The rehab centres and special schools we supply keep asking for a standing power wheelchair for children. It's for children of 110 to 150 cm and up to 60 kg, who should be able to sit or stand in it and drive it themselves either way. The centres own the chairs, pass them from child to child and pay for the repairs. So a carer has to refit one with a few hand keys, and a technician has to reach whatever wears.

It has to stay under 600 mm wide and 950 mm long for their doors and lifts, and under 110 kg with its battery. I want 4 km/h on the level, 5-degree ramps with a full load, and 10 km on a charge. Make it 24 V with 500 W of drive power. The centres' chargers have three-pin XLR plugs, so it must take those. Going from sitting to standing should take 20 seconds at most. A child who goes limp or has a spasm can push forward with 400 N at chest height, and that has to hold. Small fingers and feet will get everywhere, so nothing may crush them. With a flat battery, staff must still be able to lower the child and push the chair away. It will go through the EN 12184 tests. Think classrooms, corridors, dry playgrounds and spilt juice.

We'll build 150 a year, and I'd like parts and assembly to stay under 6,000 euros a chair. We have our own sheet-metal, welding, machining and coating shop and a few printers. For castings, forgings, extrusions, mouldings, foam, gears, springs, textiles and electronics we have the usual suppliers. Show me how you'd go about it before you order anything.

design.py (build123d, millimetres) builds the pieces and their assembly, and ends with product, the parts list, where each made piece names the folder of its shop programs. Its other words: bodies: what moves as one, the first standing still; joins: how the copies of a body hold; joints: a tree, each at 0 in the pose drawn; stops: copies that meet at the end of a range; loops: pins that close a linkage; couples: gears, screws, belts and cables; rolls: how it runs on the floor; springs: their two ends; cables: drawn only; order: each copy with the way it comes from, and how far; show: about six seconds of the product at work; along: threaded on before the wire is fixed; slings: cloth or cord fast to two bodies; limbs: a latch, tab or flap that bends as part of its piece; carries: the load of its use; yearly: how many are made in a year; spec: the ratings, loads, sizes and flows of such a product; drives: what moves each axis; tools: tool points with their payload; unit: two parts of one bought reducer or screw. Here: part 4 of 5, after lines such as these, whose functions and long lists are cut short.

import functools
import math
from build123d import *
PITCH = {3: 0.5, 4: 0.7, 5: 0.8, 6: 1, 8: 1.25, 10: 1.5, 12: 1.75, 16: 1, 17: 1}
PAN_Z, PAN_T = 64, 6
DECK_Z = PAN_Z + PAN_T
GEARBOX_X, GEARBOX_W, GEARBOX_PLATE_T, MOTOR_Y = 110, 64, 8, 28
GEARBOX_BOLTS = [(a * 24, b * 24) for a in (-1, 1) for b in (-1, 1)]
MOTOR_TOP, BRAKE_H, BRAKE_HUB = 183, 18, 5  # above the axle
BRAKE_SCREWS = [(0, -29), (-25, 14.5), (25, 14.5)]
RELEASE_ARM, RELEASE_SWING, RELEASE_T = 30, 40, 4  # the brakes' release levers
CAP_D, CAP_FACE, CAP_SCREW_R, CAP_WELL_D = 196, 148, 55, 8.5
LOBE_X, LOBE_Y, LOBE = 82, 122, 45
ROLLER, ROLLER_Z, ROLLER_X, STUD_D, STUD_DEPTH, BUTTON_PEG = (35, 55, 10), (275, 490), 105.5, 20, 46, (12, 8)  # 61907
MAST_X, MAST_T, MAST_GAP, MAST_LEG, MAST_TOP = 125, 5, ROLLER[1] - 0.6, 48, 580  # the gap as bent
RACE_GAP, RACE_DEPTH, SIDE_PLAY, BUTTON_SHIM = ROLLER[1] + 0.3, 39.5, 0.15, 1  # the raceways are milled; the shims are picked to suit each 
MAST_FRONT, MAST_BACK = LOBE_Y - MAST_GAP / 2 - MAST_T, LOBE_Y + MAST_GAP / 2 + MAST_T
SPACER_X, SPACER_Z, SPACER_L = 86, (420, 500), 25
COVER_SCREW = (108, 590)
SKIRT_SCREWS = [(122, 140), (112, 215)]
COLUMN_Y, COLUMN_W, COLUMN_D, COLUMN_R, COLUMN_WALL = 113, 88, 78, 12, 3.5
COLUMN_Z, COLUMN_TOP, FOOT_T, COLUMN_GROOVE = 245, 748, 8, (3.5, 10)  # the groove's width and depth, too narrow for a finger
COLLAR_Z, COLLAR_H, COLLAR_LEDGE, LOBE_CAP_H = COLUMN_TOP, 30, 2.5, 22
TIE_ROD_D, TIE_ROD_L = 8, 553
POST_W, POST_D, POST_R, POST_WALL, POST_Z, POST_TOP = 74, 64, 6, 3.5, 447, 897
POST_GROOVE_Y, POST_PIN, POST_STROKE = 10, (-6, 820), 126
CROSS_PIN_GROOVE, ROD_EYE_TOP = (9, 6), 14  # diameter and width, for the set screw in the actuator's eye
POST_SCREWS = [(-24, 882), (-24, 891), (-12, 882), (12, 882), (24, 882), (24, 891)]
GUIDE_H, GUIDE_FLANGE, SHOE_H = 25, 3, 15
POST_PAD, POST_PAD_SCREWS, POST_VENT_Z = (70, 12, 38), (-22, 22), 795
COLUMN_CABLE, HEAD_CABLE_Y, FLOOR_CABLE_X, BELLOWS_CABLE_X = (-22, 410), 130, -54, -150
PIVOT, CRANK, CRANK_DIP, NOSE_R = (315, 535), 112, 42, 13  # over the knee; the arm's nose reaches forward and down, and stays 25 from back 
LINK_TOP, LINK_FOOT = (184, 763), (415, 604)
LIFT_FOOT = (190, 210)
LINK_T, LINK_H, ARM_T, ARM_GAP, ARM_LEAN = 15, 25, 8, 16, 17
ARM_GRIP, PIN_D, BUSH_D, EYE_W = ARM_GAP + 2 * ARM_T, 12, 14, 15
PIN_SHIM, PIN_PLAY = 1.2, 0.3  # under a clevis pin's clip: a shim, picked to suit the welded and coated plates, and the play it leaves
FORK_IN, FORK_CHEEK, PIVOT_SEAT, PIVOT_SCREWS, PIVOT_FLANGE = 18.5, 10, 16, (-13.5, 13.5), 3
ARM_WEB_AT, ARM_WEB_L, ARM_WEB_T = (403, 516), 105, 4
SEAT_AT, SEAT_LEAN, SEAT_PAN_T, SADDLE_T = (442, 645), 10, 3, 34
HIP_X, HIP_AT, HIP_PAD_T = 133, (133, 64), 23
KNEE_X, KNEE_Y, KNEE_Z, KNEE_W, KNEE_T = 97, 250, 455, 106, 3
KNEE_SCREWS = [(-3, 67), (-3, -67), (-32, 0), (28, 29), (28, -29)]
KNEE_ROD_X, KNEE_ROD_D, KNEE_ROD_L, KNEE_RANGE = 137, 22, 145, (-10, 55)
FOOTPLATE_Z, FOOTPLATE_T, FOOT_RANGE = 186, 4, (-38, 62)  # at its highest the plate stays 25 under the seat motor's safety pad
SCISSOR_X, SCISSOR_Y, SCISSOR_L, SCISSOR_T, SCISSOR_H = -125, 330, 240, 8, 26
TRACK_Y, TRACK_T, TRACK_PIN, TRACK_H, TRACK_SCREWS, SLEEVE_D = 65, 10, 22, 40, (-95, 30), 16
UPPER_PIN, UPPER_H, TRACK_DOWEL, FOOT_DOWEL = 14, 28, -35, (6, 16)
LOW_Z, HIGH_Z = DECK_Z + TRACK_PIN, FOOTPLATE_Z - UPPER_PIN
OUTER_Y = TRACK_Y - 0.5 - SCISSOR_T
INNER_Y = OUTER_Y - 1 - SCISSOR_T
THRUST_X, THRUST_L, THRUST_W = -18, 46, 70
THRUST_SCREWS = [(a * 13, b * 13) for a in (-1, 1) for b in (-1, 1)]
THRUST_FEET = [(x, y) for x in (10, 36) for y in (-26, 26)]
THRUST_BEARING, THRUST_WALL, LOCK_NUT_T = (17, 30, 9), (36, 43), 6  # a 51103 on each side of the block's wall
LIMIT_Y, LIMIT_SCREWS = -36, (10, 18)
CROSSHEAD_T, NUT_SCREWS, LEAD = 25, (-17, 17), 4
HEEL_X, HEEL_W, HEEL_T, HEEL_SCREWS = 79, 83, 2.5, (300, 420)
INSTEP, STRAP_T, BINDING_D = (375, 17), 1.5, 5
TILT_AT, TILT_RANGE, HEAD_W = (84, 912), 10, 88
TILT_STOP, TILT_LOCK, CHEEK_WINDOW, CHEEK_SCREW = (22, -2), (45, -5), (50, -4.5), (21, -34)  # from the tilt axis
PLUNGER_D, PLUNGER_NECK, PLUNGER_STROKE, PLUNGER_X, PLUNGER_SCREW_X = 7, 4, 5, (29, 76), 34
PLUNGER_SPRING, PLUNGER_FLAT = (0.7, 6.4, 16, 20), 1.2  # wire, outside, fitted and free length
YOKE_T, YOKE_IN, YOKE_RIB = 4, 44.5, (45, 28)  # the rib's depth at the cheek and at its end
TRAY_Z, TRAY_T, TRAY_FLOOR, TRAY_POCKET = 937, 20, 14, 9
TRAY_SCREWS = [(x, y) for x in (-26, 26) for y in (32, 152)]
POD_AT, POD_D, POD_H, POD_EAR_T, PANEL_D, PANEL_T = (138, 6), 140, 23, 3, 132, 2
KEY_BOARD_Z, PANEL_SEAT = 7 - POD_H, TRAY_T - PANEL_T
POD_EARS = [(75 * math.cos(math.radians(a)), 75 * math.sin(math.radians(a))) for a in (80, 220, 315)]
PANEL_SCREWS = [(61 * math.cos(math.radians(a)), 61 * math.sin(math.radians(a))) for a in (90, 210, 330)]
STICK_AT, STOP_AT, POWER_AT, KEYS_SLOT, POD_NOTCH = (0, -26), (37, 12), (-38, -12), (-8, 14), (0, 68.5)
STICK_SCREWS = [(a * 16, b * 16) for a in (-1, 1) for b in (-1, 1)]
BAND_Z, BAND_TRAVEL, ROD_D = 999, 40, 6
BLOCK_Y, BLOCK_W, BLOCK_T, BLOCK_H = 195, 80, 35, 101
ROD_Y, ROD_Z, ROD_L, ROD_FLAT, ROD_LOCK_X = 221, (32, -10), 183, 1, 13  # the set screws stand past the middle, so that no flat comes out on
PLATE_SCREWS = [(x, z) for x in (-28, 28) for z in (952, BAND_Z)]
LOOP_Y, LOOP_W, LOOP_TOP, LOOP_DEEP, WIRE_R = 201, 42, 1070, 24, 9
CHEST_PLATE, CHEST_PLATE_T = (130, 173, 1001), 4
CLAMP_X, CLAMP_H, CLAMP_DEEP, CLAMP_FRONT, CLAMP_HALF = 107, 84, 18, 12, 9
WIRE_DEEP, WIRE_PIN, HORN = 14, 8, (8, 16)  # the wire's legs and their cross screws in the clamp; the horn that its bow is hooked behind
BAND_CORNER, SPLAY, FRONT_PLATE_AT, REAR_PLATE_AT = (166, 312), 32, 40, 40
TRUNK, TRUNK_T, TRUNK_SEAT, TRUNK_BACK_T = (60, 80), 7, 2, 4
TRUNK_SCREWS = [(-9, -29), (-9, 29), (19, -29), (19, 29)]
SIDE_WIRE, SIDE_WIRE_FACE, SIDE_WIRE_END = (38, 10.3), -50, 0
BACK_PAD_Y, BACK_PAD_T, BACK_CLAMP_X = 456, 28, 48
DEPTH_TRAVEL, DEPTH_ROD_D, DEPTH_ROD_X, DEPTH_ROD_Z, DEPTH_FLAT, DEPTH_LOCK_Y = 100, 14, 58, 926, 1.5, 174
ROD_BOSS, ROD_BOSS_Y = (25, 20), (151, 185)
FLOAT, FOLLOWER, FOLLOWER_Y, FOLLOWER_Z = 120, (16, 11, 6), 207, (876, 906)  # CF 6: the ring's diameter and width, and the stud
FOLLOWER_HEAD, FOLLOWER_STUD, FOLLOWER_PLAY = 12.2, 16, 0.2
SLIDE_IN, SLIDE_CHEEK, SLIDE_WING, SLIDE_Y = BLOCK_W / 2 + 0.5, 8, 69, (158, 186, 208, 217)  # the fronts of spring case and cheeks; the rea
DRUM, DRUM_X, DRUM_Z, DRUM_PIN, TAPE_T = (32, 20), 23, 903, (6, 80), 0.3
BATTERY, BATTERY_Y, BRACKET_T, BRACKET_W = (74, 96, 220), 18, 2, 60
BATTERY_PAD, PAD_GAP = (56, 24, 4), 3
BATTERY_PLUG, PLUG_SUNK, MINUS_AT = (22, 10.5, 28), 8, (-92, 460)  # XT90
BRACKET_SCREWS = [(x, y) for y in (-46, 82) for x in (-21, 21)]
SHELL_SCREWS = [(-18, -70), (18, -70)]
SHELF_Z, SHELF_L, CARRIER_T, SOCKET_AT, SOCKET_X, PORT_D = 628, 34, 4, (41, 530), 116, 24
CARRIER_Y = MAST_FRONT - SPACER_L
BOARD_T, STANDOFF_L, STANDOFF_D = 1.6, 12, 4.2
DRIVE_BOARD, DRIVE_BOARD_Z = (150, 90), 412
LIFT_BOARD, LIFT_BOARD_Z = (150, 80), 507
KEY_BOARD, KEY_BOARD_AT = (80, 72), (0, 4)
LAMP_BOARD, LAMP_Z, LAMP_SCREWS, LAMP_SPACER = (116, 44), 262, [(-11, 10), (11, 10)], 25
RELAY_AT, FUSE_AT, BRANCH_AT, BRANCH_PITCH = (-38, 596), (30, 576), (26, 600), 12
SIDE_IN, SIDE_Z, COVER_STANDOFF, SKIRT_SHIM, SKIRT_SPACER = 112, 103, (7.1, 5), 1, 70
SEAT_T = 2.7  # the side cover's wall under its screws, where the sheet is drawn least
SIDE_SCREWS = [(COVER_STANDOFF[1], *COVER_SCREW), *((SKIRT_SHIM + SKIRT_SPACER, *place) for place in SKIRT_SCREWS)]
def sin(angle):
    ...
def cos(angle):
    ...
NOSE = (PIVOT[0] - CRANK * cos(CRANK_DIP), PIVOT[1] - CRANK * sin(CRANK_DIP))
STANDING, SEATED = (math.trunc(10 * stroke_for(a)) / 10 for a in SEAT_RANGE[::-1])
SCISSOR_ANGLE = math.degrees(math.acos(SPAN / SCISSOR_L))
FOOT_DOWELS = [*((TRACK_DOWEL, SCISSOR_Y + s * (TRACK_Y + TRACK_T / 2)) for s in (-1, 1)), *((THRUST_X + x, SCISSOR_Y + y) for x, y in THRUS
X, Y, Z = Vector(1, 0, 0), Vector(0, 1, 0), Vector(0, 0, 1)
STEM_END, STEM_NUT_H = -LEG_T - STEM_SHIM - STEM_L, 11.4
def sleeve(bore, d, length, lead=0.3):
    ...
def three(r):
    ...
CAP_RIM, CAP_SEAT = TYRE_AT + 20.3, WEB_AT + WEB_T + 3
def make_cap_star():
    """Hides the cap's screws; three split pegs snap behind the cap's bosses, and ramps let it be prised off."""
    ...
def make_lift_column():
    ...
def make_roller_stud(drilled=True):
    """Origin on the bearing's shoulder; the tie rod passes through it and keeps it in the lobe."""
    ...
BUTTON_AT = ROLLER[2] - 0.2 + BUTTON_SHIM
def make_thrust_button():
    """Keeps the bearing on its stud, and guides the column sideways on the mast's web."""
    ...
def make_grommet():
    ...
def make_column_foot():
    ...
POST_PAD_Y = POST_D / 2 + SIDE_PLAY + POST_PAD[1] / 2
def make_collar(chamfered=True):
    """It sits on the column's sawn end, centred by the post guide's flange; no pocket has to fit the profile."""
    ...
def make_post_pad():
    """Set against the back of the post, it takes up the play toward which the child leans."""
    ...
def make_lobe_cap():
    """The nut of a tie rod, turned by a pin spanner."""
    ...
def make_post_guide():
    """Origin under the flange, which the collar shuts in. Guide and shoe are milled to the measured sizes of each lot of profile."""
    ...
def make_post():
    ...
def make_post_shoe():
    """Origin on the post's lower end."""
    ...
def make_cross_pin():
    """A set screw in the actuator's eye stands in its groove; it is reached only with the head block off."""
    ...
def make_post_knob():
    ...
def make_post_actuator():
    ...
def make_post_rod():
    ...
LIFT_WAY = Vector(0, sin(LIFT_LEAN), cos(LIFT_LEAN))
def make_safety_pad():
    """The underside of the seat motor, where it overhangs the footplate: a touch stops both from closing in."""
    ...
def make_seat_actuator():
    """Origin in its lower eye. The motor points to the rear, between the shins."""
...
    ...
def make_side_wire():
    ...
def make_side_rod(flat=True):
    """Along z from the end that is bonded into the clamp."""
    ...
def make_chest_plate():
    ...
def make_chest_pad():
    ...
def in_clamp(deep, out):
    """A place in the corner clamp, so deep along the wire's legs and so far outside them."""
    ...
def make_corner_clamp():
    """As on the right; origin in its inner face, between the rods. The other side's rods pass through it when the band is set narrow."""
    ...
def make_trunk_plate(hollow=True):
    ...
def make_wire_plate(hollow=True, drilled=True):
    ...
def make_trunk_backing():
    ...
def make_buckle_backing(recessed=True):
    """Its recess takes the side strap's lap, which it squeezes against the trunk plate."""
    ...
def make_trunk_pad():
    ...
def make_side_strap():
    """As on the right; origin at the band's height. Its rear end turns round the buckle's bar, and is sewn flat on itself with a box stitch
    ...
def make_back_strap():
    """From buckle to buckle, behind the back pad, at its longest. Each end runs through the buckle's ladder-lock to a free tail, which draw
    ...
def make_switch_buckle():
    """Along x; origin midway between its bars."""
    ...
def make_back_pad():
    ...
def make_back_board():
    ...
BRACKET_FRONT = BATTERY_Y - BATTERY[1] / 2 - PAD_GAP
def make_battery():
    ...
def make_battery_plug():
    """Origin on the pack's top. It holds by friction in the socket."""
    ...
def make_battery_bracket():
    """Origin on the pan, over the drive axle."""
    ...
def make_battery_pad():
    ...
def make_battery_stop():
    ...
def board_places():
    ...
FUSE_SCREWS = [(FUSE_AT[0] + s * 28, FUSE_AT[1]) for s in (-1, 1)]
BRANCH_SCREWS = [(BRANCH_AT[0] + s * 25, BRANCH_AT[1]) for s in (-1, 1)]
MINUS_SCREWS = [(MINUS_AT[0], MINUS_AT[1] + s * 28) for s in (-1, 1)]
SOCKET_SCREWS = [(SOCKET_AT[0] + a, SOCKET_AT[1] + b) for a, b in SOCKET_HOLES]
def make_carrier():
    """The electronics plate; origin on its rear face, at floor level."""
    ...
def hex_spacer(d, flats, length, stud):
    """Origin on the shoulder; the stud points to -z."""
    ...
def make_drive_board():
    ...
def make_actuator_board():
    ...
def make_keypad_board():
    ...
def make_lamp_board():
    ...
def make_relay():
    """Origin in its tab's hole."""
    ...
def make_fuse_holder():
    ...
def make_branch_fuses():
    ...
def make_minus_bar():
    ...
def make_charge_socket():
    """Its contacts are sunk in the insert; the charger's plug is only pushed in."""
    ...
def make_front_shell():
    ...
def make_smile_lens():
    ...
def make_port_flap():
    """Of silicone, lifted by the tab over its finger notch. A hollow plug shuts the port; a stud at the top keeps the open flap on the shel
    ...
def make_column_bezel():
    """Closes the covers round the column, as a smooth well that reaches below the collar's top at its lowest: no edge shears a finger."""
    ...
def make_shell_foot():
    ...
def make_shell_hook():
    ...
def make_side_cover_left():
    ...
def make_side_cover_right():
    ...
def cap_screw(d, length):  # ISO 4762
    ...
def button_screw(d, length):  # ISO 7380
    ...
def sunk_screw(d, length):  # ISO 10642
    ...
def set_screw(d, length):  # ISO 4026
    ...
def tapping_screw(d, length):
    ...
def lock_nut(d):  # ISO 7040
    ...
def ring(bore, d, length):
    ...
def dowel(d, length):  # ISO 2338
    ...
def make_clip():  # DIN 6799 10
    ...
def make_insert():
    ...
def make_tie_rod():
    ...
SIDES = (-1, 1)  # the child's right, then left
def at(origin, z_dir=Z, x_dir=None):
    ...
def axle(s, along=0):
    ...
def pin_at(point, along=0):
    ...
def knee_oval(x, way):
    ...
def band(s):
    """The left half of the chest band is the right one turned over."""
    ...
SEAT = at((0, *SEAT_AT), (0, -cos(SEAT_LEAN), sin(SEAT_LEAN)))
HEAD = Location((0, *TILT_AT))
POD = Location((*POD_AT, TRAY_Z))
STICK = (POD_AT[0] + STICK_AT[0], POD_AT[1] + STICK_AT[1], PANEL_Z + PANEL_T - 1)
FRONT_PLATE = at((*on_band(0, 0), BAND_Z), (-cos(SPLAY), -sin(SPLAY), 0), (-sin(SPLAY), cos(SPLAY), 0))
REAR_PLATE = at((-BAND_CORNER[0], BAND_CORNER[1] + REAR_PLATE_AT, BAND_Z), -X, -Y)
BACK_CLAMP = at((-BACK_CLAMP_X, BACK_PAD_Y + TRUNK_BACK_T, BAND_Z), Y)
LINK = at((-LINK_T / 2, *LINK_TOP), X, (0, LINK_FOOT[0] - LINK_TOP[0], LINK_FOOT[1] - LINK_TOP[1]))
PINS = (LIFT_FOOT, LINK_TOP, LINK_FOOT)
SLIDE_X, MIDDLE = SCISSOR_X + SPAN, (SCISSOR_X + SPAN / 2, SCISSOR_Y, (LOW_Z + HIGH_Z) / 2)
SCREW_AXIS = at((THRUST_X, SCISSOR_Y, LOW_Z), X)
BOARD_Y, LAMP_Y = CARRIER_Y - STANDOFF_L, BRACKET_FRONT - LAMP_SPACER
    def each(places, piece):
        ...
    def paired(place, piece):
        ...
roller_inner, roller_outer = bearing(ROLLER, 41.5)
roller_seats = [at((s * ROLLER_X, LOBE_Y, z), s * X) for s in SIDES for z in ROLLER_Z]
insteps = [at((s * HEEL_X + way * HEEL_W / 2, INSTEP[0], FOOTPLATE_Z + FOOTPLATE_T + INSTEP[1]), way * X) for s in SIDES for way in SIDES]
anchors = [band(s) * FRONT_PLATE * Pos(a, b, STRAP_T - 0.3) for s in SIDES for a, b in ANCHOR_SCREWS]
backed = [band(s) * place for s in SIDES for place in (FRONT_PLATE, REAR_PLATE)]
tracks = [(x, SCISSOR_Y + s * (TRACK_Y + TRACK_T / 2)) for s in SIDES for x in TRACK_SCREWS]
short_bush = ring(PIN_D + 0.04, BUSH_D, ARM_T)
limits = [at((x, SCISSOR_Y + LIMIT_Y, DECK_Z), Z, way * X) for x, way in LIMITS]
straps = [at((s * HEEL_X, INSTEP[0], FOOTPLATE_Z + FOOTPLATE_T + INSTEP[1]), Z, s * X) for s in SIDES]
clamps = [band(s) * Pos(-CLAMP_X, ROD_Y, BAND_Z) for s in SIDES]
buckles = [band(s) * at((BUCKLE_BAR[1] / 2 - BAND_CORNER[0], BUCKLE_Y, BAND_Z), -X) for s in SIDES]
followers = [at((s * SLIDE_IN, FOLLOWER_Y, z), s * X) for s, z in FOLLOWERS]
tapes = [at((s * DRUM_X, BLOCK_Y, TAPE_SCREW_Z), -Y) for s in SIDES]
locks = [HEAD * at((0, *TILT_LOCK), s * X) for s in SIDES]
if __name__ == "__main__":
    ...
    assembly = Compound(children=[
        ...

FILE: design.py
        *each([axle(s, CAP_SEAT) * Pos(x, y) for s in SIDES for x, y in three(CAP_SCREW_R)], button_screw(4, 10)),  # Wheel cap screw
        *paired(lambda s: axle(s, CAP_FACE), make_cap_star()),  # Cap star
        Location((0, COLUMN_Y, COLUMN_Z)) * make_lift_column(),  # Lift column-1
        at((COLUMN_W / 2, COLUMN_Y + COLUMN_CABLE[0], COLUMN_CABLE[1]), -X) * make_grommet(),  # Grommet-1
        *each(roller_seats, make_roller_stud()),  # Roller stud
        *each(roller_seats, roller_inner),  # Roller inner ring
        *each(roller_seats, roller_outer),  # Roller outer ring
        *each([seat * Pos(0, 0, BUTTON_AT - BUTTON_SHIM) for seat in roller_seats], ring(BUTTON_PEG[0] + 0.1, 18, BUTTON_SHIM)),  # Button shim
        *each([seat * Pos(0, 0, BUTTON_AT) for seat in roller_seats], make_thrust_button()),  # Thrust button
        Location((0, COLUMN_Y, COLUMN_Z - FOOT_T)) * make_column_foot(),  # Column foot-1
        *paired(lambda s: Location((s * LOBE_X, LOBE_Y, COLUMN_Z - FOOT_T + TIE_ROD_L)), make_tie_rod()),  # Tie rod
        Location((0, COLUMN_Y, COLLAR_Z)) * make_collar(),  # Collar-1
        *paired(lambda s: Location((s * LOBE_X, LOBE_Y, COLLAR_Z + COLLAR_H)), make_lobe_cap()),  # Lobe cap
        Location((0, COLUMN_Y, COLUMN_TOP)) * make_post_guide(),  # Post guide-1
        Location((0, COLUMN_Y + POST_PAD_Y, COLLAR_Z + COLLAR_H)) * make_post_pad(),  # Post pad-1
        *each([Location((x, COLUMN_Y + POST_PAD_Y, COLLAR_Z + COLLAR_H + POST_PAD[2])) for x in POST_PAD_SCREWS], cap_screw(5, 50)),  # Post pad screw
        Location((0, COLUMN_Y, POST_Z)) * make_post(),  # Post-1
        Location((0, COLUMN_Y, POST_Z)) * make_post_shoe(),  # Post shoe-1
        *paired(lambda s: at((s * 23, COLUMN_Y - POST_D / 2, POST_Z + SHOE_H / 2), -Y), button_screw(4, 12)),  # Shoe screw
        Location((0, COLUMN_Y + POST_PIN[0], COLUMN_Z)) * make_post_actuator(),  # Post actuator-1
        Location((0, COLUMN_Y + POST_PIN[0], POST_PIN[1])) * make_post_rod(),  # Post actuator rod-1
        at((0, COLUMN_Y + POST_PIN[0], COLUMN_Z - FOOT_T), -Z) * sunk_screw(8, 20),  # Post actuator screw-1
        at((0, COLUMN_Y + POST_PIN[0], POST_PIN[1]), X) * make_cross_pin(),  # Cross pin-1
        Location((0, COLUMN_Y + POST_PIN[0], POST_PIN[1] + CROSS_PIN_GROOVE[0] / 2 + 8)) * set_screw(5, 8),  # Cross pin screw-1
        *paired(lambda s: at((s * POST_W / 2, COLUMN_Y + POST_PIN[0], POST_PIN[1]), s * X), make_post_knob()),  # Post knob
        Location((0, *LIFT_FOOT)) * make_seat_actuator(),  # Seat actuator-1
        Location((0, *LIFT_FOOT)) * make_safety_pad(),  # Safety pad-1
        at((0, *NOSE), LIFT_WAY) * make_seat_rod(),  # Seat actuator rod-1
        at((-ARM_GRIP / 2, *NOSE), X) * dowel(PIN_D, ARM_GRIP),  # Nose pin-1
        *each([pin_at(point) for point in PINS], make_clevis_pin()),  # Clevis pin
        *each([pin_at(point, ARM_GRIP + PIN_SHIM) for point in PINS], ring(PIN_D + 0.1, 18, PIN_SHIM)),  # Pin shim
        *each([pin_at(point, ARM_GRIP + PIN_SHIM + PIN_PLAY + 1.22) for point in PINS], make_clip()),  # Pin clip
        *paired(lambda s: at((s * (FORK_IN + FORK_CHEEK), *PIVOT), s * X), make_pivot_pin()),  # Pivot pin
        *each([at((s * (FORK_IN + FORK_CHEEK + PIVOT_FLANGE), PIVOT[0] + a, PIVOT[1]), s * X) for s in SIDES for a in PIVOT_SCREWS], button_screw(5, 12)),  # Pivot pin screw
        *each([at((x, *PIVOT), X) for x in (-ARM_GRIP / 2, ARM_GAP / 2)], make_arm_cheek()),  # Arm cheek
        *each([at((x, *PIVOT), X) for x in (-ARM_GRIP / 2, ARM_GAP / 2)], short_bush),  # Pivot bush
        at((0, *ARM_WEB_AT), (0, cos(ARM_LEAN), -sin(ARM_LEAN)), -X) * make_arm_web(),  # Arm web-1
        LINK * make_seat_link(),  # Seat link-1
        LINK * make_link_edge(),  # Link safety edge-1
        *each([at((-LINK_T / 2, *point), X) for point in (LINK_TOP, LINK_FOOT)], ring(PIN_D + 0.04, BUSH_D, LINK_T)),  # Link bush
        SEAT * make_seat_pan(),  # Seat pan-1
        SEAT * make_saddle(),  # Saddle-1
        *paired(lambda s: SEAT * at((s * HIP_X, *HIP_AT), -s * X, Z), make_hip_pad()),  # Hip pad
        *paired(lambda s: SEAT * at((s * (HIP_X + SEAT_PAN_T), *HIP_AT), s * X, Z), make_hip_cover()),  # Hip cover
        *each([SEAT * at(place, s * X) for s in SIDES for place in hip_places(s * (HIP_X + SEAT_PAN_T + 3))], button_screw(3, 6)),  # Hip cover screw
        *paired(lambda s: Location((s * KNEE_X, KNEE_Y, KNEE_Z)), make_knee_yoke()),  # Knee yoke
        *paired(lambda s: at((s * KNEE_ROD_X, KNEE_Y, KNEE_Z), -Y), make_knee_rod()),  # Knee rod
        *paired(lambda s: at((s * KNEE_ROD_X, KNEE_Y - KNEE_LOCK, KNEE_Z - KNEE_ROD_D / 2 + 2.5 - 12), -Z), set_screw(8, 12)),  # Knee set screw
        *each([knee_oval(s * KNEE_X + way * (KNEE_W / 2 - KNEE_T), -way) for s in SIDES for way in SIDES], make_knee_pad()),  # Knee pad
        *paired(lambda s: at((s * KNEE_X, KNEE_Y + KNEE_T, KNEE_Z + 17), Y), make_shin_pad()),  # Shin pad
        *paired(lambda s: knee_oval(s * (KNEE_X + KNEE_W / 2), s), make_knee_cover()),  # Knee cover
        *each([knee_oval(s * (KNEE_X + KNEE_W / 2 + 3), s) * Pos(a, b) for s in SIDES for a, b in KNEE_SCREWS], button_screw(3, 6)),  # Knee cover screw
        *paired(lambda s: at((SCISSOR_X, SCISSOR_Y + s * (TRACK_Y + TRACK_T / 2), LOW_Z), -Y), make_track()),  # Scissor track
        *paired(lambda s: at((SCISSOR_X, SCISSOR_Y + s * (TRACK_Y + TRACK_T / 2), HIGH_Z), Y), make_upper_track()),  # Upper track
        *each([Location((x, y, PAN_Z)) for x, y in FOOT_DOWELS], dowel(*FOOT_DOWEL)),  # Foot lift dowel
        *each(limits, make_limit_switch()),  # Foot end switch
        *each([place * Pos(a, 0, 3) for place in limits for a in LIMIT_SCREWS], button_screw(3, 8)),  # End switch screw
        *each([at((x, y, PAN_Z), -Z) for x, y in tracks], button_screw(5, 16)),  # Lower track screw
        *each([Location((x, y, FOOTPLATE_Z + FOOTPLATE_T)) for x, y in tracks], sunk_screw(5, 12)),  # Upper track screw
        *paired(lambda s: at((SCISSOR_X, SCISSOR_Y + s * (OUTER_Y + SCISSOR_T / 2), LOW_Z), -Y, (cos(SCISSOR_ANGLE), 0, sin(SCISSOR_ANGLE))), make_outer_arm()),  # Outer scissor arm
        *paired(lambda s: at((SLIDE_X, SCISSOR_Y + s * (INNER_Y + SCISSOR_T / 2), LOW_Z), -Y, (-cos(SCISSOR_ANGLE), 0, sin(SCISSOR_ANGLE))), make_inner_arm()),  # Inner scissor arm
        *each([at((x, SCISSOR_Y, HIGH_Z), Y) for x in (SLIDE_X, SCISSOR_X)], make_cross_shaft()),  # Cross shaft
        *each([at((x, SCISSOR_Y + s * y, z), s * Y) for x, y, z in ((SCISSOR_X, OUTER_Y, LOW_Z), (MIDDLE[0], OUTER_Y + SCISSOR_T - 18, MIDDLE[2])) for s in SIDES], dowel(PIN_D, 18)),  # Scissor pin
        *each([at((x, SCISSOR_Y + s * INNER_Y, z), s * Y) for x, z in ((SLIDE_X, LOW_Z), (MIDDLE[0], MIDDLE[2])) for s in SIDES], short_bush),  # Scissor bush
        *each([at((x, SCISSOR_Y + s * TRACK_Y, z), s * Y) for x, z in ((SCISSOR_X, LOW_Z), (SLIDE_X, HIGH_Z), (SCISSOR_X, HIGH_Z), (SLIDE_X, LOW_Z)) for s in SIDES], make_track_sleeve()),  # Track sleeve
        Location((SLIDE_X, SCISSOR_Y, LOW_Z)) * make_crosshead(),  # Crosshead-1
        *paired(lambda s: at((SLIDE_X, SCISSOR_Y + s * (TRACK_Y + TRACK_T - 45.5), LOW_Z), s * Y), dowel(PIN_D, 45)),  # Crosshead pin
        at((SLIDE_X + CROSSHEAD_T / 2, SCISSOR_Y, LOW_Z), X) * make_lead_nut(),  # Lead screw nut-1
        *each([at((SLIDE_X + CROSSHEAD_T / 2 + 8, SCISSOR_Y + y, LOW_Z), X) for y in NUT_SCREWS], button_screw(5, 16)),  # Nut flange screw

        SCREW_AXIS * make_lead_screw(),  # Lead screw-1
        *each([SCREW_AXIS * Pos(0, 0, a) for a in (COLLAR_AT, LOCK_NUT_AT - THRUST_BEARING[2] / 2)], make_thrust_washer()),  # Thrust bearing shaft ring
        *each([SCREW_AXIS * Pos(0, 0, a) for a in (THRUST_WALL[0] - THRUST_BEARING[2] / 2, THRUST_WALL[1])], make_thrust_ring()),  # Thrust bearing housing ring
        SCREW_AXIS * Pos(0, 0, LOCK_NUT_AT) * make_screw_lock_nut(),  # Lead screw lock nut-1
        Location((THRUST_X, SCISSOR_Y, LOW_Z)) * make_thrust_block(),  # Thrust block-1
        *each([at((THRUST_X + x, SCISSOR_Y + y, PAN_Z), -Z) for x, y in THRUST_FEET], button_screw(6, 16)),  # Thrust block screw
        SCREW_AXIS * make_foot_motor(),  # Foot gearmotor-1
        SCREW_AXIS * make_foot_motor_shaft(),  # Foot gearmotor shaft-1
        *each([SCREW_AXIS * Pos(a, b, THRUST_L) for a, b in THRUST_SCREWS], cap_screw(3, 50)),  # Foot motor screw
        Location((0, SCISSOR_Y, DECK_Z)) * make_bellows(),  # Bellows-1
        Location((0, 0, FOOTPLATE_Z)) * make_footplate(),  # Footplate-1
        *paired(lambda s: Location((s * HEEL_X, 0, FOOTPLATE_Z + FOOTPLATE_T)), make_heel_bracket()),  # Heel bracket
        *each([Location((s * HEEL_X, y, FOOTPLATE_Z + FOOTPLATE_T + HEEL_T)) for s in SIDES for y in HEEL_SCREWS], button_screw(4, 8)),  # Heel screw
        *each(straps, make_foot_strap()),  # Foot strap
        *each(straps, make_strap_tongue()),  # Strap tongue
        *each([place * Pos(0, 0, -HEEL_T) * Rot(180, 0, 0) for place in insteps], binding_half(BINDING_D, 3.7)),  # Strap post
        *each([place * Pos(0, 0, STRAP_T) for place in insteps], binding_half(4, 4.3)),  # Strap screw
        HEAD * make_head_block(),  # Head block-1
        *each([at((x, COLUMN_Y - POST_D / 2, z), -Y) for x, z in POST_SCREWS], button_screw(4, 10)),  # Head screw
        HEAD * at((-50, 0, 0), X) * dowel(PIN_D, 100),  # Tilt pin-1
        HEAD * at((0, -PIN_D / 2 - 8, 0), -Y) * set_screw(5, 8),  # Tilt pin screw-1
        *paired(lambda s: HEAD * at((s * (HEAD_W / 2 - 16), *TILT_STOP), s * X), dowel(6, 20)),  # Tilt stop pin
        HEAD * make_tray_yoke(),  # Tray yoke-1
        *each([lock * Pos(0, 0, PLUNGER_X[0] - PLUNGER_SPRING[2]) for lock in locks], make_plunger_spring()),  # Plunger spring
        *each([lock * at((PLUNGER_D / 2 - PLUNGER_FLAT + 0.2 + 12, 0, PLUNGER_SCREW_X), X) for lock in locks], set_screw(4, 12)),  # Plunger screw
        *each(locks, make_plunger()),  # Tilt plunger
        *each(locks, make_tilt_button()),  # Tilt button
        HEAD * Pos(-YOKE_IN - YOKE_T, 0, 0) * make_cheek_cover_right(),  # Cheek cover right-1
        HEAD * Pos(YOKE_IN + YOKE_T, 0, 0) * make_cheek_cover_left(),  # Cheek cover left-1
        *paired(lambda s: HEAD * at((s * (YOKE_IN + YOKE_T + 6), *CHEEK_SCREW), s * X), button_screw(4, 10)),  # Cheek cover screw
        Location((0, 0, TRAY_Z)) * make_tray(),  # Tray-1
        *each([at((x, y, TRAY_Z), -Z) for x, y in TRAY_SCREWS], make_insert()),  # Tray insert
        *each([at((x, y, TRAY_Z - YOKE_T), -Z) for x, y in TRAY_SCREWS], button_screw(5, 12)),  # Tray screw
        POD * make_pod(),  # Joystick pod-1
        at((-POD_AT[0], POD_AT[1], TRAY_Z - POD_EAR_T), -Z, -X) * make_pod_blank(),  # Pod blank-1
        *each([at((s * (POD_AT[0] + a), POD_AT[1] + b, TRAY_Z - POD_EAR_T), -Z) for s in (1, -1) for a, b in POD_EARS], tapping_screw(2.9, 9.5)),  # Pod screw
        POD * Pos(*KEY_BOARD_AT, KEY_BOARD_Z) * make_keypad_board(),  # Keypad board-1
        *each([POD * Pos(*place) for place in key_board_places(KEY_BOARD_Z + BOARD_T)], tapping_screw(2.2, 6.5)),  # Keypad board screw
        POD * Pos(0, 0, PANEL_SEAT) * make_keypad_panel(),  # Keypad panel-1
        *each([POD * Pos(a, b, TRAY_T) for a, b in PANEL_SCREWS], tapping_screw(2.9, 9.5)),  # Panel screw
        POD * Pos(0, 0, TRAY_T) * make_keypad(),  # Keypad-1
        POD * Pos(*STOP_AT, TRAY_T) * make_stop_button(),  # Emergency stop button-1
        POD * Pos(*POWER_AT, TRAY_T) * make_power_button(),  # Power button-1
        *each([POD * Pos(*place, PANEL_SEAT - 4) for place in (STOP_AT, POWER_AT)], ring(16, 20, 4)),  # Stop button nut
        POD * Pos(*STICK_AT, TRAY_T) * make_joystick_body(),  # Joystick body-1
        Location(STICK) * make_joystick(),  # Joystick-1
        *each([POD * at((STICK_AT[0] + a, STICK_AT[1] + b, PANEL_SEAT), -Z) for a, b in STICK_SCREWS], button_screw(3, 6)),  # Joystick screw
        Location((0, BLOCK_Y + BLOCK_T / 2, TRAY_Z)) * make_chest_block(),  # Chest block-1
        *paired(lambda s: at((s * DEPTH_ROD_X, ROD_BOSS_Y[0], DEPTH_ROD_Z), Y, s * X), make_rod_boss()),  # Rod boss
        *paired(lambda s: at((s * DEPTH_ROD_X, SLIDE_Y[2] - DEPTH_ROD_L, DEPTH_ROD_Z), Y, s * X), make_depth_rod()),  # Depth rod
        *paired(lambda s: at((s * (DEPTH_ROD_X + DEPTH_ROD_D / 2 - DEPTH_FLAT + 10), DEPTH_LOCK_Y, DEPTH_ROD_Z), s * X), set_screw(6, 10)),  # Depth set screw
        Location((0, BLOCK_Y, DEPTH_ROD_Z)) * make_band_carrier(),  # Band carrier-1
        *each(followers, make_follower_stud()),  # Follower stud
        *each([place * Pos(0, 0, -(FOLLOWER_HEAD + FOLLOWER[1]) / 2) for place in followers], sleeve(9.1, *FOLLOWER[:2])),  # Follower ring
        *each([place * Pos(0, 0, SLIDE_CHEEK) for place in followers], lock_nut(6)),  # Follower nut
        *paired(lambda s: at((s * DRUM_X - DRUM[1] / 2, DRUM_Y, DRUM_Z), X), ring(DRUM_PIN[0] + 0.1, *DRUM)),  # Spring drum
        at((-DRUM_PIN[1] / 2, DRUM_Y, DRUM_Z), X) * dowel(*DRUM_PIN),  # Drum pin-1
        *each(tapes, make_spring_tape()),  # Spring tape
        *each([place * Pos(0, 0, TAPE_T) for place in tapes], cap_screw(4, 10)),  # Tape screw
        at((0, LOOP_Y, LOOP_TOP), -Y) * make_grab_loop(),  # Grab loop-1
        at((0, BLOCK_Y + BLOCK_T + CHEST_PLATE_T, CHEST_PLATE[2]), -Y) * make_chest_plate(),  # Chest plate-1
        *each([at((x, BLOCK_Y + BLOCK_T + CHEST_PLATE_T, z), Y) for x, z in PLATE_SCREWS], sunk_screw(5, 12)),  # Chest plate screw
        at((0, BLOCK_Y + BLOCK_T + CHEST_PLATE_T, CHEST_PLATE[2]), Y) * make_chest_pad(),  # Chest pad-1
        *each([band(s) * at((2 - CLAMP_X - CLAMP_DEEP, ROD_Y, BAND_Z + z), X, -Z) for s in SIDES for z in ROD_Z], make_side_rod()),  # Side rod
        *each([band(s) * at((ROD_LOCK_X, ROD_Y - ROD_D / 2 + ROD_FLAT - 12, BAND_Z + z), -Y) for s in SIDES for z in ROD_Z], set_screw(5, 12)),  # Rod set screw
        *each(clamps, make_corner_clamp()),  # Corner clamp
        *each([clamp * at((-CLAMP_DEEP / 2, -ROD_D / 2 - 8, z), -Y) for clamp in clamps for z in ROD_Z], set_screw(4, 8)),  # Clamp set screw
        *each([clamp * at((*in_clamp(WIRE_PIN, CLAMP_HALF), s * SIDE_WIRE[0] / 2), (-cos(SPLAY), -sin(SPLAY), 0), Z) for clamp in clamps for s in SIDES], button_screw(3, 16)),  # Wire screw
        *paired(lambda s: band(s) * FRONT_PLATE * Pos(SIDE_WIRE_END, 0, SIDE_WIRE[1]) * Rot(0, 0, -90), make_side_wire()),  # Side wire
        *paired(lambda s: band(s) * FRONT_PLATE, make_wire_plate()),  # Wire plate
        *each([band(s) * place for s in SIDES for place in (REAR_PLATE, BACK_CLAMP)], make_trunk_plate()),  # Trunk plate
        *paired(lambda s: band(s) * FRONT_PLATE * Pos(0, 0, -TRUNK_BACK_T), make_trunk_backing()),  # Trunk backing
        *paired(lambda s: band(s) * REAR_PLATE * Pos(0, 0, -TRUNK_BACK_T), make_buckle_backing()),  # Buckle backing
        *each([place * Pos(0, 0, -TRUNK_BACK_T) * Rot(180, 0, 0) for place in backed], make_trunk_pad()),  # Trunk pad
        *each([place * Pos(a, b, TRUNK_SEAT) for place in (*backed, *(band(s) * BACK_CLAMP for s in SIDES)) for a, b in TRUNK_SCREWS], button_screw(4, 6)),  # Trunk screw
        *paired(lambda s: band(s) * Pos(0, 0, BAND_Z), make_side_strap()),  # Side strap
        *each(anchors, ring(4.3, 9, 0.8)),  # Anchor washer
        *each([place * Pos(0, 0, 0.8) for place in anchors], button_screw(4, 6)),  # Anchor screw
        *each(buckles, make_switch_buckle()),  # Switch buckle
        Location((0, 0, BAND_Z)) * make_back_strap(),  # Back strap-1
        at((0, BACK_PAD_Y + TRUNK_BACK_T, BAND_Z), -Y) * make_back_board(),  # Back pad plate-1
        at((0, BACK_PAD_Y, BAND_Z), -Y) * make_back_pad(),  # Back pad-1
        Location((0, BATTERY_Y, DECK_Z)) * make_battery(),  # Battery-1
        Location((0, BATTERY_Y, DECK_Z + BATTERY[2])) * make_battery_plug(),  # Battery plug-1
        Location((0, 0, DECK_Z)) * make_battery_bracket(),  # Battery bracket-1
        *each([at((0, BATTERY_Y + 28, DECK_Z + BATTERY[2] + PAD_GAP), -Z), at((0, BRACKET_FRONT, LAMP_Z + LAMP_SCREWS[0][1]), Y)], make_battery_pad()),  # Battery pad
        Location((0, 0, DECK_Z)) * make_battery_stop(),  # Battery stop-1
        *each([Location((x, y, DECK_Z + BRACKET_T)) for x, y in BRACKET_SCREWS], button_screw(5, 8)),  # Bracket screw
        *each([at((x, LAMP_Y + LAMP_SPACER, LAMP_Z + z), -Y) for x, z in LAMP_SCREWS], ring(3, STANDOFF_D, LAMP_SPACER)),  # Lamp standoff
        at((0, LAMP_Y, LAMP_Z), -Y) * make_lamp_board(),  # Lamp board-1
        *each([at((s * SPACER_X, MAST_FRONT, z), -Y) for s in SIDES for z in SPACER_Z], hex_spacer(5, 8, SPACER_L, 6)),  # Carrier spacer
        Location((0, CARRIER_Y, 0)) * make_carrier(),  # Electronics plate-1
        *each([at((s * SPACER_X, CARRIER_Y - CARRIER_T, z), -Y) for s in SIDES for z in SPACER_Z], button_screw(5, 12)),  # Carrier screw
        *each([at((x, CARRIER_Y, z), -Y) for x, z in board_places()], ring(3, STANDOFF_D, STANDOFF_L)),  # Board standoff
        at((0, BOARD_Y, DRIVE_BOARD_Z), -Y) * make_drive_board(),  # Drive board-1
        at((0, BOARD_Y, LIFT_BOARD_Z), -Y) * make_actuator_board(),  # Actuator board-1
        *each([*(at((x, BOARD_Y - BOARD_T, z), -Y) for x, z in board_places()), *(at((x, LAMP_Y - BOARD_T, LAMP_Z + z), -Y) for x, z in LAMP_SCREWS)], button_screw(3, 8)),  # Board screw
        at((RELAY_AT[0], CARRIER_Y - CARRIER_T, RELAY_AT[1]), -Y) * make_relay(),  # Main relay-1
        at((RELAY_AT[0], CARRIER_Y - CARRIER_T - 2, RELAY_AT[1]), -Y) * button_screw(4, 6),  # Relay screw-1
        at((FUSE_AT[0], CARRIER_Y - CARRIER_T, FUSE_AT[1]), -Y) * make_fuse_holder(),  # Main fuse-1
        at((BRANCH_AT[0], CARRIER_Y - CARRIER_T, BRANCH_AT[1]), -Y) * make_branch_fuses(),  # Branch fuses-1
        *each([at((x, CARRIER_Y - CARRIER_T - 4, z), -Y) for x, z in (*FUSE_SCREWS, *BRANCH_SCREWS)], button_screw(4, 8)),  # Fuse screw
        at((MINUS_AT[0], CARRIER_Y - CARRIER_T, MINUS_AT[1]), -Y) * make_minus_bar(),  # Minus bar-1
        *each([at((x, CARRIER_Y - CARRIER_T - 4, z), -Y) for x, z in MINUS_SCREWS], button_screw(4, 8)),  # Minus bar screw
        at((-SOCKET_X, *SOCKET_AT), -X) * make_charge_socket(),  # Charge socket-1
        *each([at((-SOCKET_X - 2, y, z), -X) for y, z in SOCKET_SCREWS], button_screw(3, 6)),  # Socket screw
        Location((0, 0, 0)) * make_front_shell(),  # Front shell-1
        Location((0, 0, 0)) * make_smile_lens(),  # Smile lens-1
        Location((0, 0, 0)) * make_port_flap(),  # Port flap-1
        Location((0, 0, 0)) * make_shell_foot(),  # Shell foot-1
        Location((0, 0, 0)) * make_shell_hook(),  # Shell hook-1
        Location((0, 0, 0)) * make_column_bezel(),  # Column bezel-1
        *each([at((x, y, DECK_Z), -Z) for x, y in SHELL_SCREWS], tapping_screw(3.5, 13)),  # Shell screw
        Location((0, 0, 0)) * make_side_cover_right(),  # Side cover right-1
        Location((0, 0, 0)) * make_side_cover_left(),  # Side cover left-1
        *paired(lambda s: at((s * (MAST_X - MAST_T), *COVER_SCREW), s * X), ring(4, COVER_STANDOFF[0], MAST_T + COVER_STANDOFF[1])),  # Cover standoff
        *each([at((s * MAST_X, y, z), s * X) for s in SIDES for y, z in SKIRT_SCREWS], ring(4.1, 8, SKIRT_SHIM)),  # Skirt shim
        *each([at((s * (MAST_X + SKIRT_SHIM), y, z), s * X) for s in SIDES for y, z in SKIRT_SCREWS], hex_spacer(4, 7, SKIRT_SPACER, 5)),  # Skirt spacer
        *each([at((s * (MAST_X + length + SEAT_T), y, z), s * X) for s in SIDES for length, y, z in SIDE_SCREWS], button_screw(4, 8)),  # Side cover screw
    ])

# ---------------------------------------------------------------- product
STEEL, ALUMINIUM, SHEET_ALUMINIUM, STAINLESS, ACETAL = "mild steel S235", "aluminium 6061-T6", "aluminium 5052-H32", "stainless steel 304", "acetal (POM)"
BLACK, BLUE, GREY, ANODISED, ZINC = "#2b2c2e paint", "#58c4ee paint", "#7c7d7f plastic", "#2b2c2e plastic", "zinc steel"
MADE = {
    (STEEL, BLACK): ["Floor pan", "Side rail right", "Side rail left", "Corner rail", "Mast rail", "Rear rail", "Leg", "Gearbox plate", "Mast channel right", "Mast channel left", "Back plate", "Pivot cheek", "Actuator lug", "Knee block", "Fork crown", "Fork cheek", "Castor head",
                     "Arm cheek", "Arm web", "Seat link", "Knee yoke", "Knee rod", "Footplate", "Heel bracket", "Chest plate", "Rod boss"],
    ("structural steel S355", BLACK): ["Seat pan", "Tray yoke"],
    (STEEL, ZINC): ["Column foot", "Scissor track", "Upper track", "Freewheel bar", "Outer scissor arm", "Inner scissor arm", "Crosshead", "Battery bracket", "Battery stop"],
    ("steel C45", "blackened steel"): ["Axle", "Seal sleeve", "Castor stem", "Stem spacer", "Roller stud", "Cross pin", "Tilt plunger", "Clevis pin", "Pivot pin", "Cross shaft", "Depth rod"],
    ("phosphor bronze", "phosphor bronze"): ["Track sleeve"],
    (ALUMINIUM, "aluminium"): ["Bearing housing", "Thrust block"],
    ("aluminium A356", "#a3141c paint"): ["Rim"],
    (ALUMINIUM, ANODISED): ["Collar", "Lobe cap", "Head block", "Chest block", "Corner clamp", "Band carrier"],
    ("aluminium 6063-T6", ANODISED): ["Lift column", "Post"],
    (SHEET_ALUMINIUM, ANODISED): ["Trunk backing", "Buckle backing", "Back pad plate"],
    (SHEET_ALUMINIUM, "aluminium"): ["Electronics plate"],
    (STAINLESS, "chrome"): ["Grab loop"],
    ("stainless spring steel 301", "chrome"): ["Side rod", "Side wire"],
    ("spring steel", "steel"): ["Plunger spring"],
    (ACETAL, "black plastic"): ["Thrust button", "Post guide", "Post shoe", "Post pad"],
    ("plywood", "oak"): ["Leg trim"],
    ("foam", GREY): ["Saddle", "Hip pad", "Knee pad", "Shin pad", "Chest pad", "Trunk pad", "Back pad"],
    ("fabric", "#262728 plastic"): ["Foot strap", "Strap tongue", "Side strap", "Back strap", "Bellows"],
    ("ABS", BLUE): ["Front shell", "Side cover right", "Side cover left", "Tray", "Pod blank"],
    ("ABS", "#58c4ee plastic"): ["Hip cover", "Knee cover", "Trunk plate"],
    ("PA6-GF30", "#58c4ee plastic"): ["Wire plate"],
    ("ABS", "#dcdcde plastic"): ["Wheel cap"],
    ("ABS", "black plastic"): ["Keypad panel"],
    ("PA12", BLUE): ["Cheek cover right", "Cheek cover left", "Column bezel"],
    ("silicone", "#dcdcde rubber"): ["Port flap"],
    ("PA12", BLACK): ["Cap star", "Joystick pod", "Tilt button"],
    ("PA12", "white plastic"): ["Shell foot", "Shell hook"],
    ("resin", "#e8e8ea plastic"): ["Smile lens"],
    ("FR4", "green"): ["Drive board", "Actuator board", "Keypad board", "Lamp board"],
}
STANDARD = {
    "ISO4762 M8x30": ["Gearbox screw"], "ISO4762 M4x10": ["Tape screw"], "ISO4762 M5x50": ["Post pad screw"], "ISO4762 M4x25": ["Brake screw"], "ISO4762 M3x50": ["Foot motor screw"],
    "ISO7380 M8x65": ["Castor axle bolt"], "ISO7380 M6x16": ["Thrust block screw"], "ISO7380 M5x16": ["Lower track screw", "Nut flange screw"], "ISO7380 M5x12": ["Tray screw", "Carrier screw", "Pivot pin screw"], "ISO7380 M5x8": ["Bracket screw"],
    "ISO7380 M4x12": ["Shoe screw"], "ISO7380 M4x10": ["Wheel cap screw", "Head screw", "Cheek cover screw"], "ISO7380 M4x8": ["Fuse screw", "Minus bar screw", "Heel screw", "Side cover screw", "Cable clip screw"], "ISO7380 M4x6": ["Trunk screw", "Anchor screw", "Relay screw"],
    "ISO7380 M3x6": ["Joystick screw", "Knee cover screw", "Hip cover screw", "Socket screw"], "ISO7380 M3x8": ["Board screw", "End switch screw"], "ISO10642 M8x20": ["Post actuator screw"], "ISO10642 M5x12": ["Upper track screw", "Chest plate screw"],
    "ISO4026 M8x12": ["Knee set screw"], "ISO4026 M5x12": ["Rod set screw"], "ISO4026 M6x10": ["Depth set screw"], "ISO4026 M5x8": ["Tilt pin screw", "Cross pin screw"], "ISO4026 M4x12": ["Plunger screw"], "ISO4026 M4x8": ["Clamp set screw"], "ISO7380 M3x16": ["Wire screw"], "TAPPING 2.9x9.5": ["Pod screw", "Panel screw"], "TAPPING 2.2x6.5": ["Keypad board screw"], "TAPPING 3.5x13": ["Shell screw"],
    "ISO7040 M6": ["Follower nut"], "ISO7040 M8": ["Castor axle nut"], "ISO7040 M12": ["Wheel nut"], "ISO7089 M12": ["Wheel washer"], "ISO7089 M4": ["Anchor washer"], "DIN6799 10": ["Pin clip"], f"ROD M{TIE_ROD_D}x{TIE_ROD_L}": ["Tie rod"], "INSERT M5x8": ["Tray insert"],
    "ISO2338 12x18": ["Scissor pin"], "ISO2338 12x32": ["Nose pin"], "ISO2338 12x45": ["Crosshead pin"], "ISO2338 6x80": ["Drum pin"], "ISO2338 12x100": ["Tilt pin"], "ISO2338 6x20": ["Tilt stop pin"], "ISO2338 6x16": ["Foot lift dowel"], "STANDOFF M3x12": ["Board standoff"], "STANDOFF M3x25": ["Lamp standoff"], "STANDOFF M4x10": ["Cover standoff"],
    "BEARING 6202": ["Swivel bearing inner ring", "Swivel bearing outer ring"], "BEARING 6203": ["Axle bearing inner ring", "Axle bearing outer ring"],
}
BLACKENED = ("Castor axle bolt", "Castor axle nut", "Hip cover screw", "Head screw", "Cheek cover screw", "Side cover screw", "Trunk screw", "Heel screw", "Upper track screw", "Knee cover screw", "Joystick screw", "Pod screw", "Panel screw", "Tray screw", "Wire screw", "Clamp set screw", "Post pad screw",
             "Follower nut", "Tape screw", "Depth set screw")
LOCKED = ("End switch screw", "Gearbox screw", "Brake screw", "Tie rod", "Post actuator screw", "Pivot pin screw", "Lower track screw", "Upper track screw", "Thrust block screw", "Nut flange screw", "Foot motor screw", "Heel screw", "Head screw", "Tilt pin screw",
          "Cross pin screw", "Tape screw", "Depth set screw", "Chest plate screw", "Bracket screw", "Carrier screw", "Anchor screw", "Rod set screw", "Knee set screw", "Plunger screw", "Wire screw", "Clamp set screw", "Post pad screw")  # with a locking patch on the thread


def unit(name, finish, material, grams, threads=()):
    return {"bought": name, "finish": finish, "material": material, "grams": grams, **({"threads": list(threads)} if threads else {})}


def thread(d, start, way, length, male=False, pitch=None):
    return {"male": male, "d": d, "pitch": pitch or PITCH[d], "from": list(start), "to": list(Vector(start) + way * length)}


def spacer(d, length, stud, grams):
    return unit(f"hexagon spacer M{d} x {length}, male and female", ZINC, "free-cutting steel 11SMnPb30", grams, [thread(d, (0, 0, 0), -Z, stud, True), thread(d, (0, 0, length), -Z, min(2.4 * d, length - 2))])


DRIVE_UNIT = "brushed wheelchair motor 24 V 250 W 3000 rpm with suppressor and worm gearbox 32:1, hollow shaft 17"
SEAT_UNIT = f"linear actuator 24 V 150 W 4000 N, pull only, self-locking, stroke {SEATED - STANDING:.0f}, with safety nut, 6 mm hexagon socket for a hand crank in the back of the motor, 4 mm a turn, end switches and Hall encoder"
POST_UNIT = "in-line linear actuator 24 V 50 W 1200 N, self-locking, stroke 126, with end switches and Hall encoder"
FOOT_UNIT = "brushed motor 42 mm 24 V 45 W with planetary gearbox, 8 N m at 34 rpm, and encoder"
SCREW_UNIT = "lead screw Tr16 x 4 with bronze flange nut, and a coupling end with journal and thread M17 x 1"
BRAKE_UNIT = "spring-applied brake 24 V 7 W, 0.7 N m, with detented release lever and release switch"
CASTOR_UNIT = "castor wheel 127 x 32, polyurethane tread, two 608-2RS bearings and sleeve"
ROLLER_UNIT = "ball bearing 61907-2RS, 35 x 55 x 10"
STICK_UNIT = "Hall joystick, two axes with two opposed outputs each, 5 V, spring return, with boot and gasket, IP65"
FOLLOWER_UNIT = "sealed cam follower CF 6, 16 x 11, stud M6"
SPRING_UNIT = "constant-force spring 0.3 x 20, 20 N, 20000 strokes, on a drum with bore 6"
BOUGHT = {
    "Drive gearmotor": unit(DRIVE_UNIT, "dark grey paint", "aluminium A380", 4200, [*(thread(8, (s * GEARBOX_W / 2, a, b), -s * X, 16) for s in SIDES for a, b in GEARBOX_BOLTS), *(thread(4, (x, MOTOR_Y + y, MOTOR_TOP), -Z, 10) for x, y in BRAKE_SCREWS)]),
    "Drive output shaft": unit(DRIVE_UNIT, "steel", "steel C45", 420),
    "Motor brake": unit(BRAKE_UNIT, ZINC, "steel C45", 430), "Brake lever": unit(BRAKE_UNIT, ZINC, "steel C45", 30, [thread(4, (0, RELEASE_ARM, 0), Z, RELEASE_T)]),
    "Freewheel screw": unit("shoulder screw 6 x 4.4, M4, thread lock", "steel", "steel C45", 3, [thread(4, (0, 0, 0), -Z, RELEASE_T, True)]), "Freewheel knob": unit("ball knob 25 for flat bar 10 x 4", "#c0281e plastic", "PA6", 9),
    "Safety pad": unit("pressure-sensitive safety pad 138 x 66 x 8, normally closed, opens at 15 N", "#c9cacc rubber", "rubber EPDM", 60),
    "Link safety edge": unit("pressure-sensitive safety edge 14 x 8, 248 long, normally closed, opens at 10 N, overtravel 4", "black rubber", "rubber EPDM", 25),
    "Follower stud": unit(FOLLOWER_UNIT, "steel", "bearing steel 100Cr6", 9, [thread(6, (0, 0, SLIDE_CHEEK - 1), Z, FOLLOWER_STUD - SLIDE_CHEEK + 1, True)]), "Follower ring": unit(FOLLOWER_UNIT, "steel", "bearing steel 100Cr6", 10),
    "Spring drum": unit(SPRING_UNIT, "steel", "stainless spring steel 301", 32), "Spring tape": unit(SPRING_UNIT, "steel", "stainless spring steel 301", 2) | {"flexible": True},
    "Foot end switch": unit("flat inductive proximity sensor 5 to 30 V, PNP normally closed, range 2", "black plastic", "PBT-GF30", 12),
    "Lead screw lock nut": unit("self-locking shaft nut KM 3, M17 x 1", "steel", "steel C45", 16, [thread(17, (0, 0, 0), Z, LOCK_NUT_T)]),

    "Bearing circlip": unit("circlip DIN 472 40 x 1.75", "blackened steel", "spring steel", 5) | {"flexible": True},
    "Stem nut": unit("prevailing-torque flange nut DIN 6927 M10", ZINC, "bolt steel 23MnB4", 13, [thread(10, (0, 0, 0), Z, STEM_NUT_H)]),
    "Stem shim": unit("support ring DIN 988 15 x 21 x 1.5", "steel", "steel C45", 2), "Button shim": unit("shim rings DIN 988 12 x 18, stacked to suit, 0 to 2.5", "steel", "steel C45", 1),
    "Pin shim": unit("shim ring DIN 988 12 x 18, picked to suit, 0.1 to 2", "steel", "steel C45", 1),
    "Seat actuator": unit(SEAT_UNIT, "#c9cacc plastic", "PA6-GF30", 1900), "Seat actuator rod": unit(SEAT_UNIT, "steel", STAINLESS, 350),
    "Roller inner ring": unit(ROLLER_UNIT, "steel", "bearing steel 100Cr6", 30), "Roller outer ring": unit(ROLLER_UNIT, "steel", "bearing steel 100Cr6", 50),
    "Post actuator": unit(POST_UNIT, "aluminium", ALUMINIUM, 1150, [thread(8, (0, 0, 0), Z, 16)]), "Post actuator rod": unit(POST_UNIT, "steel", STAINLESS, 250, [thread(5, (0, 0, ROD_EYE_TOP), -Z, ROD_EYE_TOP - CROSS_PIN_GROOVE[0] / 2)]),
    "Foot gearmotor": unit(FOOT_UNIT, "steel", "steel C45", 720, [thread(3, (a, b, 0), -Z, 8) for a, b in THRUST_SCREWS]), "Foot gearmotor shaft": unit(FOOT_UNIT, "steel", "steel C45", 25),
    "Lead screw": unit(SCREW_UNIT, "steel", "steel C45", 270, [thread(17, (0, 0, LOCK_NUT_AT - 1), Z, LOCK_NUT_T + 3, True)]), "Lead screw nut": unit(SCREW_UNIT, "brass", "phosphor bronze", 100),
    "Thrust bearing shaft ring": unit("thrust ball bearing 51103", "steel", "bearing steel 100Cr6", 13), "Thrust bearing housing ring": unit("thrust ball bearing 51103", "steel", "bearing steel 100Cr6", 12),
    "Castor wheel": unit(CASTOR_UNIT, "#3c3d3f plastic", "PA6", 340), "Castor wheel sleeve": unit(CASTOR_UNIT, "blackened steel", "steel C45", 45),
    "Tyre": unit("airless honeycomb tyre 10 x 2", "#38393b rubber", "rubber", 850), "Shaft seal": unit("lip seal 25 x 42 x 7", "black rubber", "rubber NBR", 6),
    "Grommet": unit("split rubber grommet 13 x 16, for wall 4.5", "black rubber", "rubber", 1), "Edge grommet": unit("rubber grommet strip for plate 8, 70 long", "black rubber", "rubber", 2),
    "Battery pad": unit("self-adhesive foam rubber pad 56 x 24 x 4", "black rubber", "foam", 1), "Cable clip": unit("P-clip for cable 6, screw M4", "black plastic", "PA6", 1),
    "Key": unit("parallel key DIN 6885 A 5 x 5 x 36", "steel", "steel C45", 7),
    "Pivot bush": unit("PTFE-lined bronze bush 12 x 14 x 8", "brass", "phosphor bronze", 3), "Scissor bush": unit("PTFE-lined bronze bush 12 x 14 x 8", "brass", "phosphor bronze", 3),
    "Link bush": unit("PTFE-lined bronze bush 12 x 14 x 15", "brass", "phosphor bronze", 5),
    "Strap post": unit("binding post 5 x 3.7, M4, head 11", "blackened steel", "steel C45", 1, [thread(4, (0, 0, -3.7), Z, 4.5)]),
    "Strap screw": unit("binding screw M4 x 4.3, head 11, thread lock", "blackened steel", "steel C45", 1, [thread(4, (0, 0, 0), -Z, 4.3, True)]),
    "Post knob": unit("knurled thumb screw M5 x 10, head 20, high-strength thread lock", "blackened steel", "steel C45", 24, [thread(5, (0, 0, 0), -Z, 10, True)]),
    "Switch buckle": unit("side-release buckle for webbing 38, with ladder-lock, and a reed switch that is closed only while it is latched", "#262728 plastic", ACETAL, 26),
    "Joystick body": unit(STICK_UNIT, "black plastic", "PA6-GF30", 60, [thread(3, (a, b, 0), Z, 4) for a, b in STICK_SCREWS]), "Joystick": unit(STICK_UNIT, "black plastic", "PA6-GF30", 30),
    "Keypad": unit("membrane keypad, five keys and three LEDs, 5 V, sealed, with a nine-way flat tail, pitch 1, 10 wide", "#4a4b4e plastic", "PET", 6),
    "Emergency stop button": unit("emergency stop switch 16 mm, latching, normally closed, 24 V 3 A, with gasket, IP65", "#c0281e plastic", "PC", 18, [thread(16, (0, 0, 0), -Z, 10, True)]),
    "Power button": unit("on/off push button 16 mm, latching, 24 V 3 A, with gasket, IP65", "black plastic", "PC", 12, [thread(16, (0, 0, 0), -Z, 10, True)]),
    "Stop button nut": unit("panel nut M16 x 1", "black plastic", "PA6-GF30", 1, [thread(16, (0, 0, 0), Z, 4)]),
    "Battery": unit("lithium battery 24 V 15 Ah, 7S6P, with protection board, thermistor and sunk XT90 socket", "#23415f plastic", "PC-ABS V0", 3000),
    "Battery plug": unit("keyed plug XT90, 45 A, for 6 mm2, with grip cover", "#e0b020 plastic", "PA6", 12), "Minus bar": unit("covered bus bar 100 A, four screw terminals M4", "black plastic", "PBT-GF30 V0", 40),
    "Main relay": unit("power relay 24 V 70 A with coil diode", "black plastic", "PBT-GF30 V0", 45), "Main fuse": unit("MIDI fuse 32 V 40 A in its holder", "black plastic", "PBT-GF30 V0", 50),
    "Branch fuses": unit("three-way holder with blade fuses 32 V, 15 A, 7.5 A and 2 A", "black plastic", "PBT-GF30 V0", 35),
    "Charge socket": unit("charge socket XLR, three female contacts, D flange, latchless, 29.4 V 5 A", "black plastic", "zinc", 30),
    "Carrier spacer": spacer(5, SPACER_L, 6, 9), "Skirt spacer": spacer(4, SKIRT_SPACER, 5, 21), "Skirt shim": unit("shim ring DIN 988 4 x 8 x 1", "steel", "steel C45", 0.3),
}


def copies(name, *numbers):
    return [f"{name}-{k}" for k in numbers or (1,)]


def first(name, count):
    return copies(name, *range(1, count + 1))


def of(k, *names):
    """The copies on the right (k = 0) or left (k = 1); a name with a count has so many on each side."""
    return [copy for name, n in (x if isinstance(x, tuple) else (x, 1) for x in names) for copy in copies(name, *range(k * n + 1, k * n + n + 1))]


def put(names, way=None, travel=30, **more):
    return {"put": [names] if isinstance(names, str) else names, **({"from": list(way), "travel": travel} if way else {}), **more}


def group(name, steps, way, travel, **more):
    return [{"group": name, "steps": steps}, put("@" + name, way, travel, **more)]


def joined(how, one, *others):
    return [[one, other, how] for other in others]


def hinge(name, on, moves, point, axis, **more):
    return {"name": name, "type": "hinge", "on": on, "moves": moves, "at": list(point), "axis": list(axis), **more}


def slide(name, on, moves, point, axis, span, **more):
    return {"name": name, "type": "slide", "on": on, "moves": moves, "at": list(point), "axis": list(axis), "range": list(span), **more}


HANDS, BUCKLES = ((0, -1, "right"), (1, 1, "left")), first("Switch buckle", 2)
SEAT_UP, SEAT_OUT = Vector(0, sin(SEAT_LEAN), cos(SEAT_LEAN)), Vector(0, -cos(SEAT_LEAN), sin(SEAT_LEAN))
SEAT_POINT = [0, *on_seat(110, SADDLE_T - 4)]

bodies = {
    "frame": ["Floor pan-1"],
    "column": ["Lift column-1", "Grommet-1", "Column foot-1", *first("Tie rod", 2), "Collar-1", *first("Lobe cap", 2), "Post guide-1", "Post pad-1", *first("Post pad screw", 2), "Post actuator-1", "Post actuator screw-1", "Clevis pin-2", "Pin shim-2", "Pin clip-2",
               *first("Roller stud", 4), *first("Roller inner ring", 4), *first("Button shim", 4), *first("Thrust button", 4)],
    "actuator": ["Seat actuator-1", "Safety pad-1"],
    "actuator rod": ["Seat actuator rod-1"],
    "post": ["Post-1", "Post shoe-1", *first("Shoe screw", 2), "Post actuator rod-1", "Cross pin-1", "Cross pin screw-1", *first("Post knob", 2), "Head block-1", *first("Head screw", 6), "Tilt pin-1", "Tilt pin screw-1", *first("Tilt stop pin", 2),
             *first("Plunger spring", 2), *first("Plunger screw", 2)],
    "tray": ["Tray yoke-1", "Cheek cover right-1", "Cheek cover left-1", *first("Cheek cover screw", 2), "Tray-1", *first("Tray insert", 4), *first("Tray screw", 4), "Joystick pod-1", "Pod blank-1", *first("Pod screw", 6), "Keypad board-1",
             *first("Keypad board screw", 4), "Keypad panel-1", *first("Panel screw", 3), "Keypad-1", "Emergency stop button-1", "Power button-1", *first("Stop button nut", 2), "Joystick body-1", *first("Joystick screw", 4),
             *first("Rod boss", 2), *first("Depth set screw", 2)],
    "carrier": ["Band carrier-1", *first("Depth rod", 2), *first("Follower stud", 4), *first("Follower nut", 4), *first("Spring drum", 2), "Drum pin-1"],
    "band": ["Chest block-1", *first("Spring tape", 2), *first("Tape screw", 2), "Grab loop-1", "Chest plate-1", *first("Chest plate screw", 4), "Chest pad-1", *first("Rod set screw", 4)],
    **{f"follower {n}": [f"Follower ring-{n}"] for n in range(1, 5)},
    "joystick": ["Joystick-1"],
    "seat": [*first("Arm cheek", 2), *first("Pivot bush", 2), "Arm web-1", "Nose pin-1", "Clevis pin-3", "Pin shim-3", "Pin clip-3", "Seat pan-1", "Saddle-1", *first("Hip pad", 2), *first("Hip cover", 2), *first("Hip cover screw", 8)],
    "seat link": ["Seat link-1", "Link safety edge-1", *first("Link bush", 2)],
    "outer scissor": [*first("Outer scissor arm", 2), "Cross shaft-1", *first("Scissor pin", 4), *first("Track sleeve", 4)],
    "inner scissor": [*first("Inner scissor arm", 2), "Cross shaft-2", *first("Scissor bush", 4), *copies("Track sleeve", 5, 6)],
    "crosshead": ["Crosshead-1", *first("Crosshead pin", 2), *copies("Track sleeve", 7, 8), "Lead screw nut-1", *first("Nut flange screw", 2)],
    "foot screw": ["Lead screw-1", *first("Thrust bearing shaft ring", 2), "Lead screw lock nut-1", "Foot gearmotor shaft-1"],
    "footplate": ["Footplate-1", *first("Upper track", 2), *first("Upper track screw", 4), *first("Heel bracket", 2), *first("Heel screw", 4), *first("Foot strap", 2), *first("Strap tongue", 2), *first("Strap post", 4), *first("Strap screw", 4)],
    "brake lever right": ["Brake lever-1", "Freewheel screw-1"],
    "brake lever left": ["Brake lever-2", "Freewheel screw-2"],
    "freewheel bar": ["Freewheel bar-1", "Freewheel knob-1"],
}
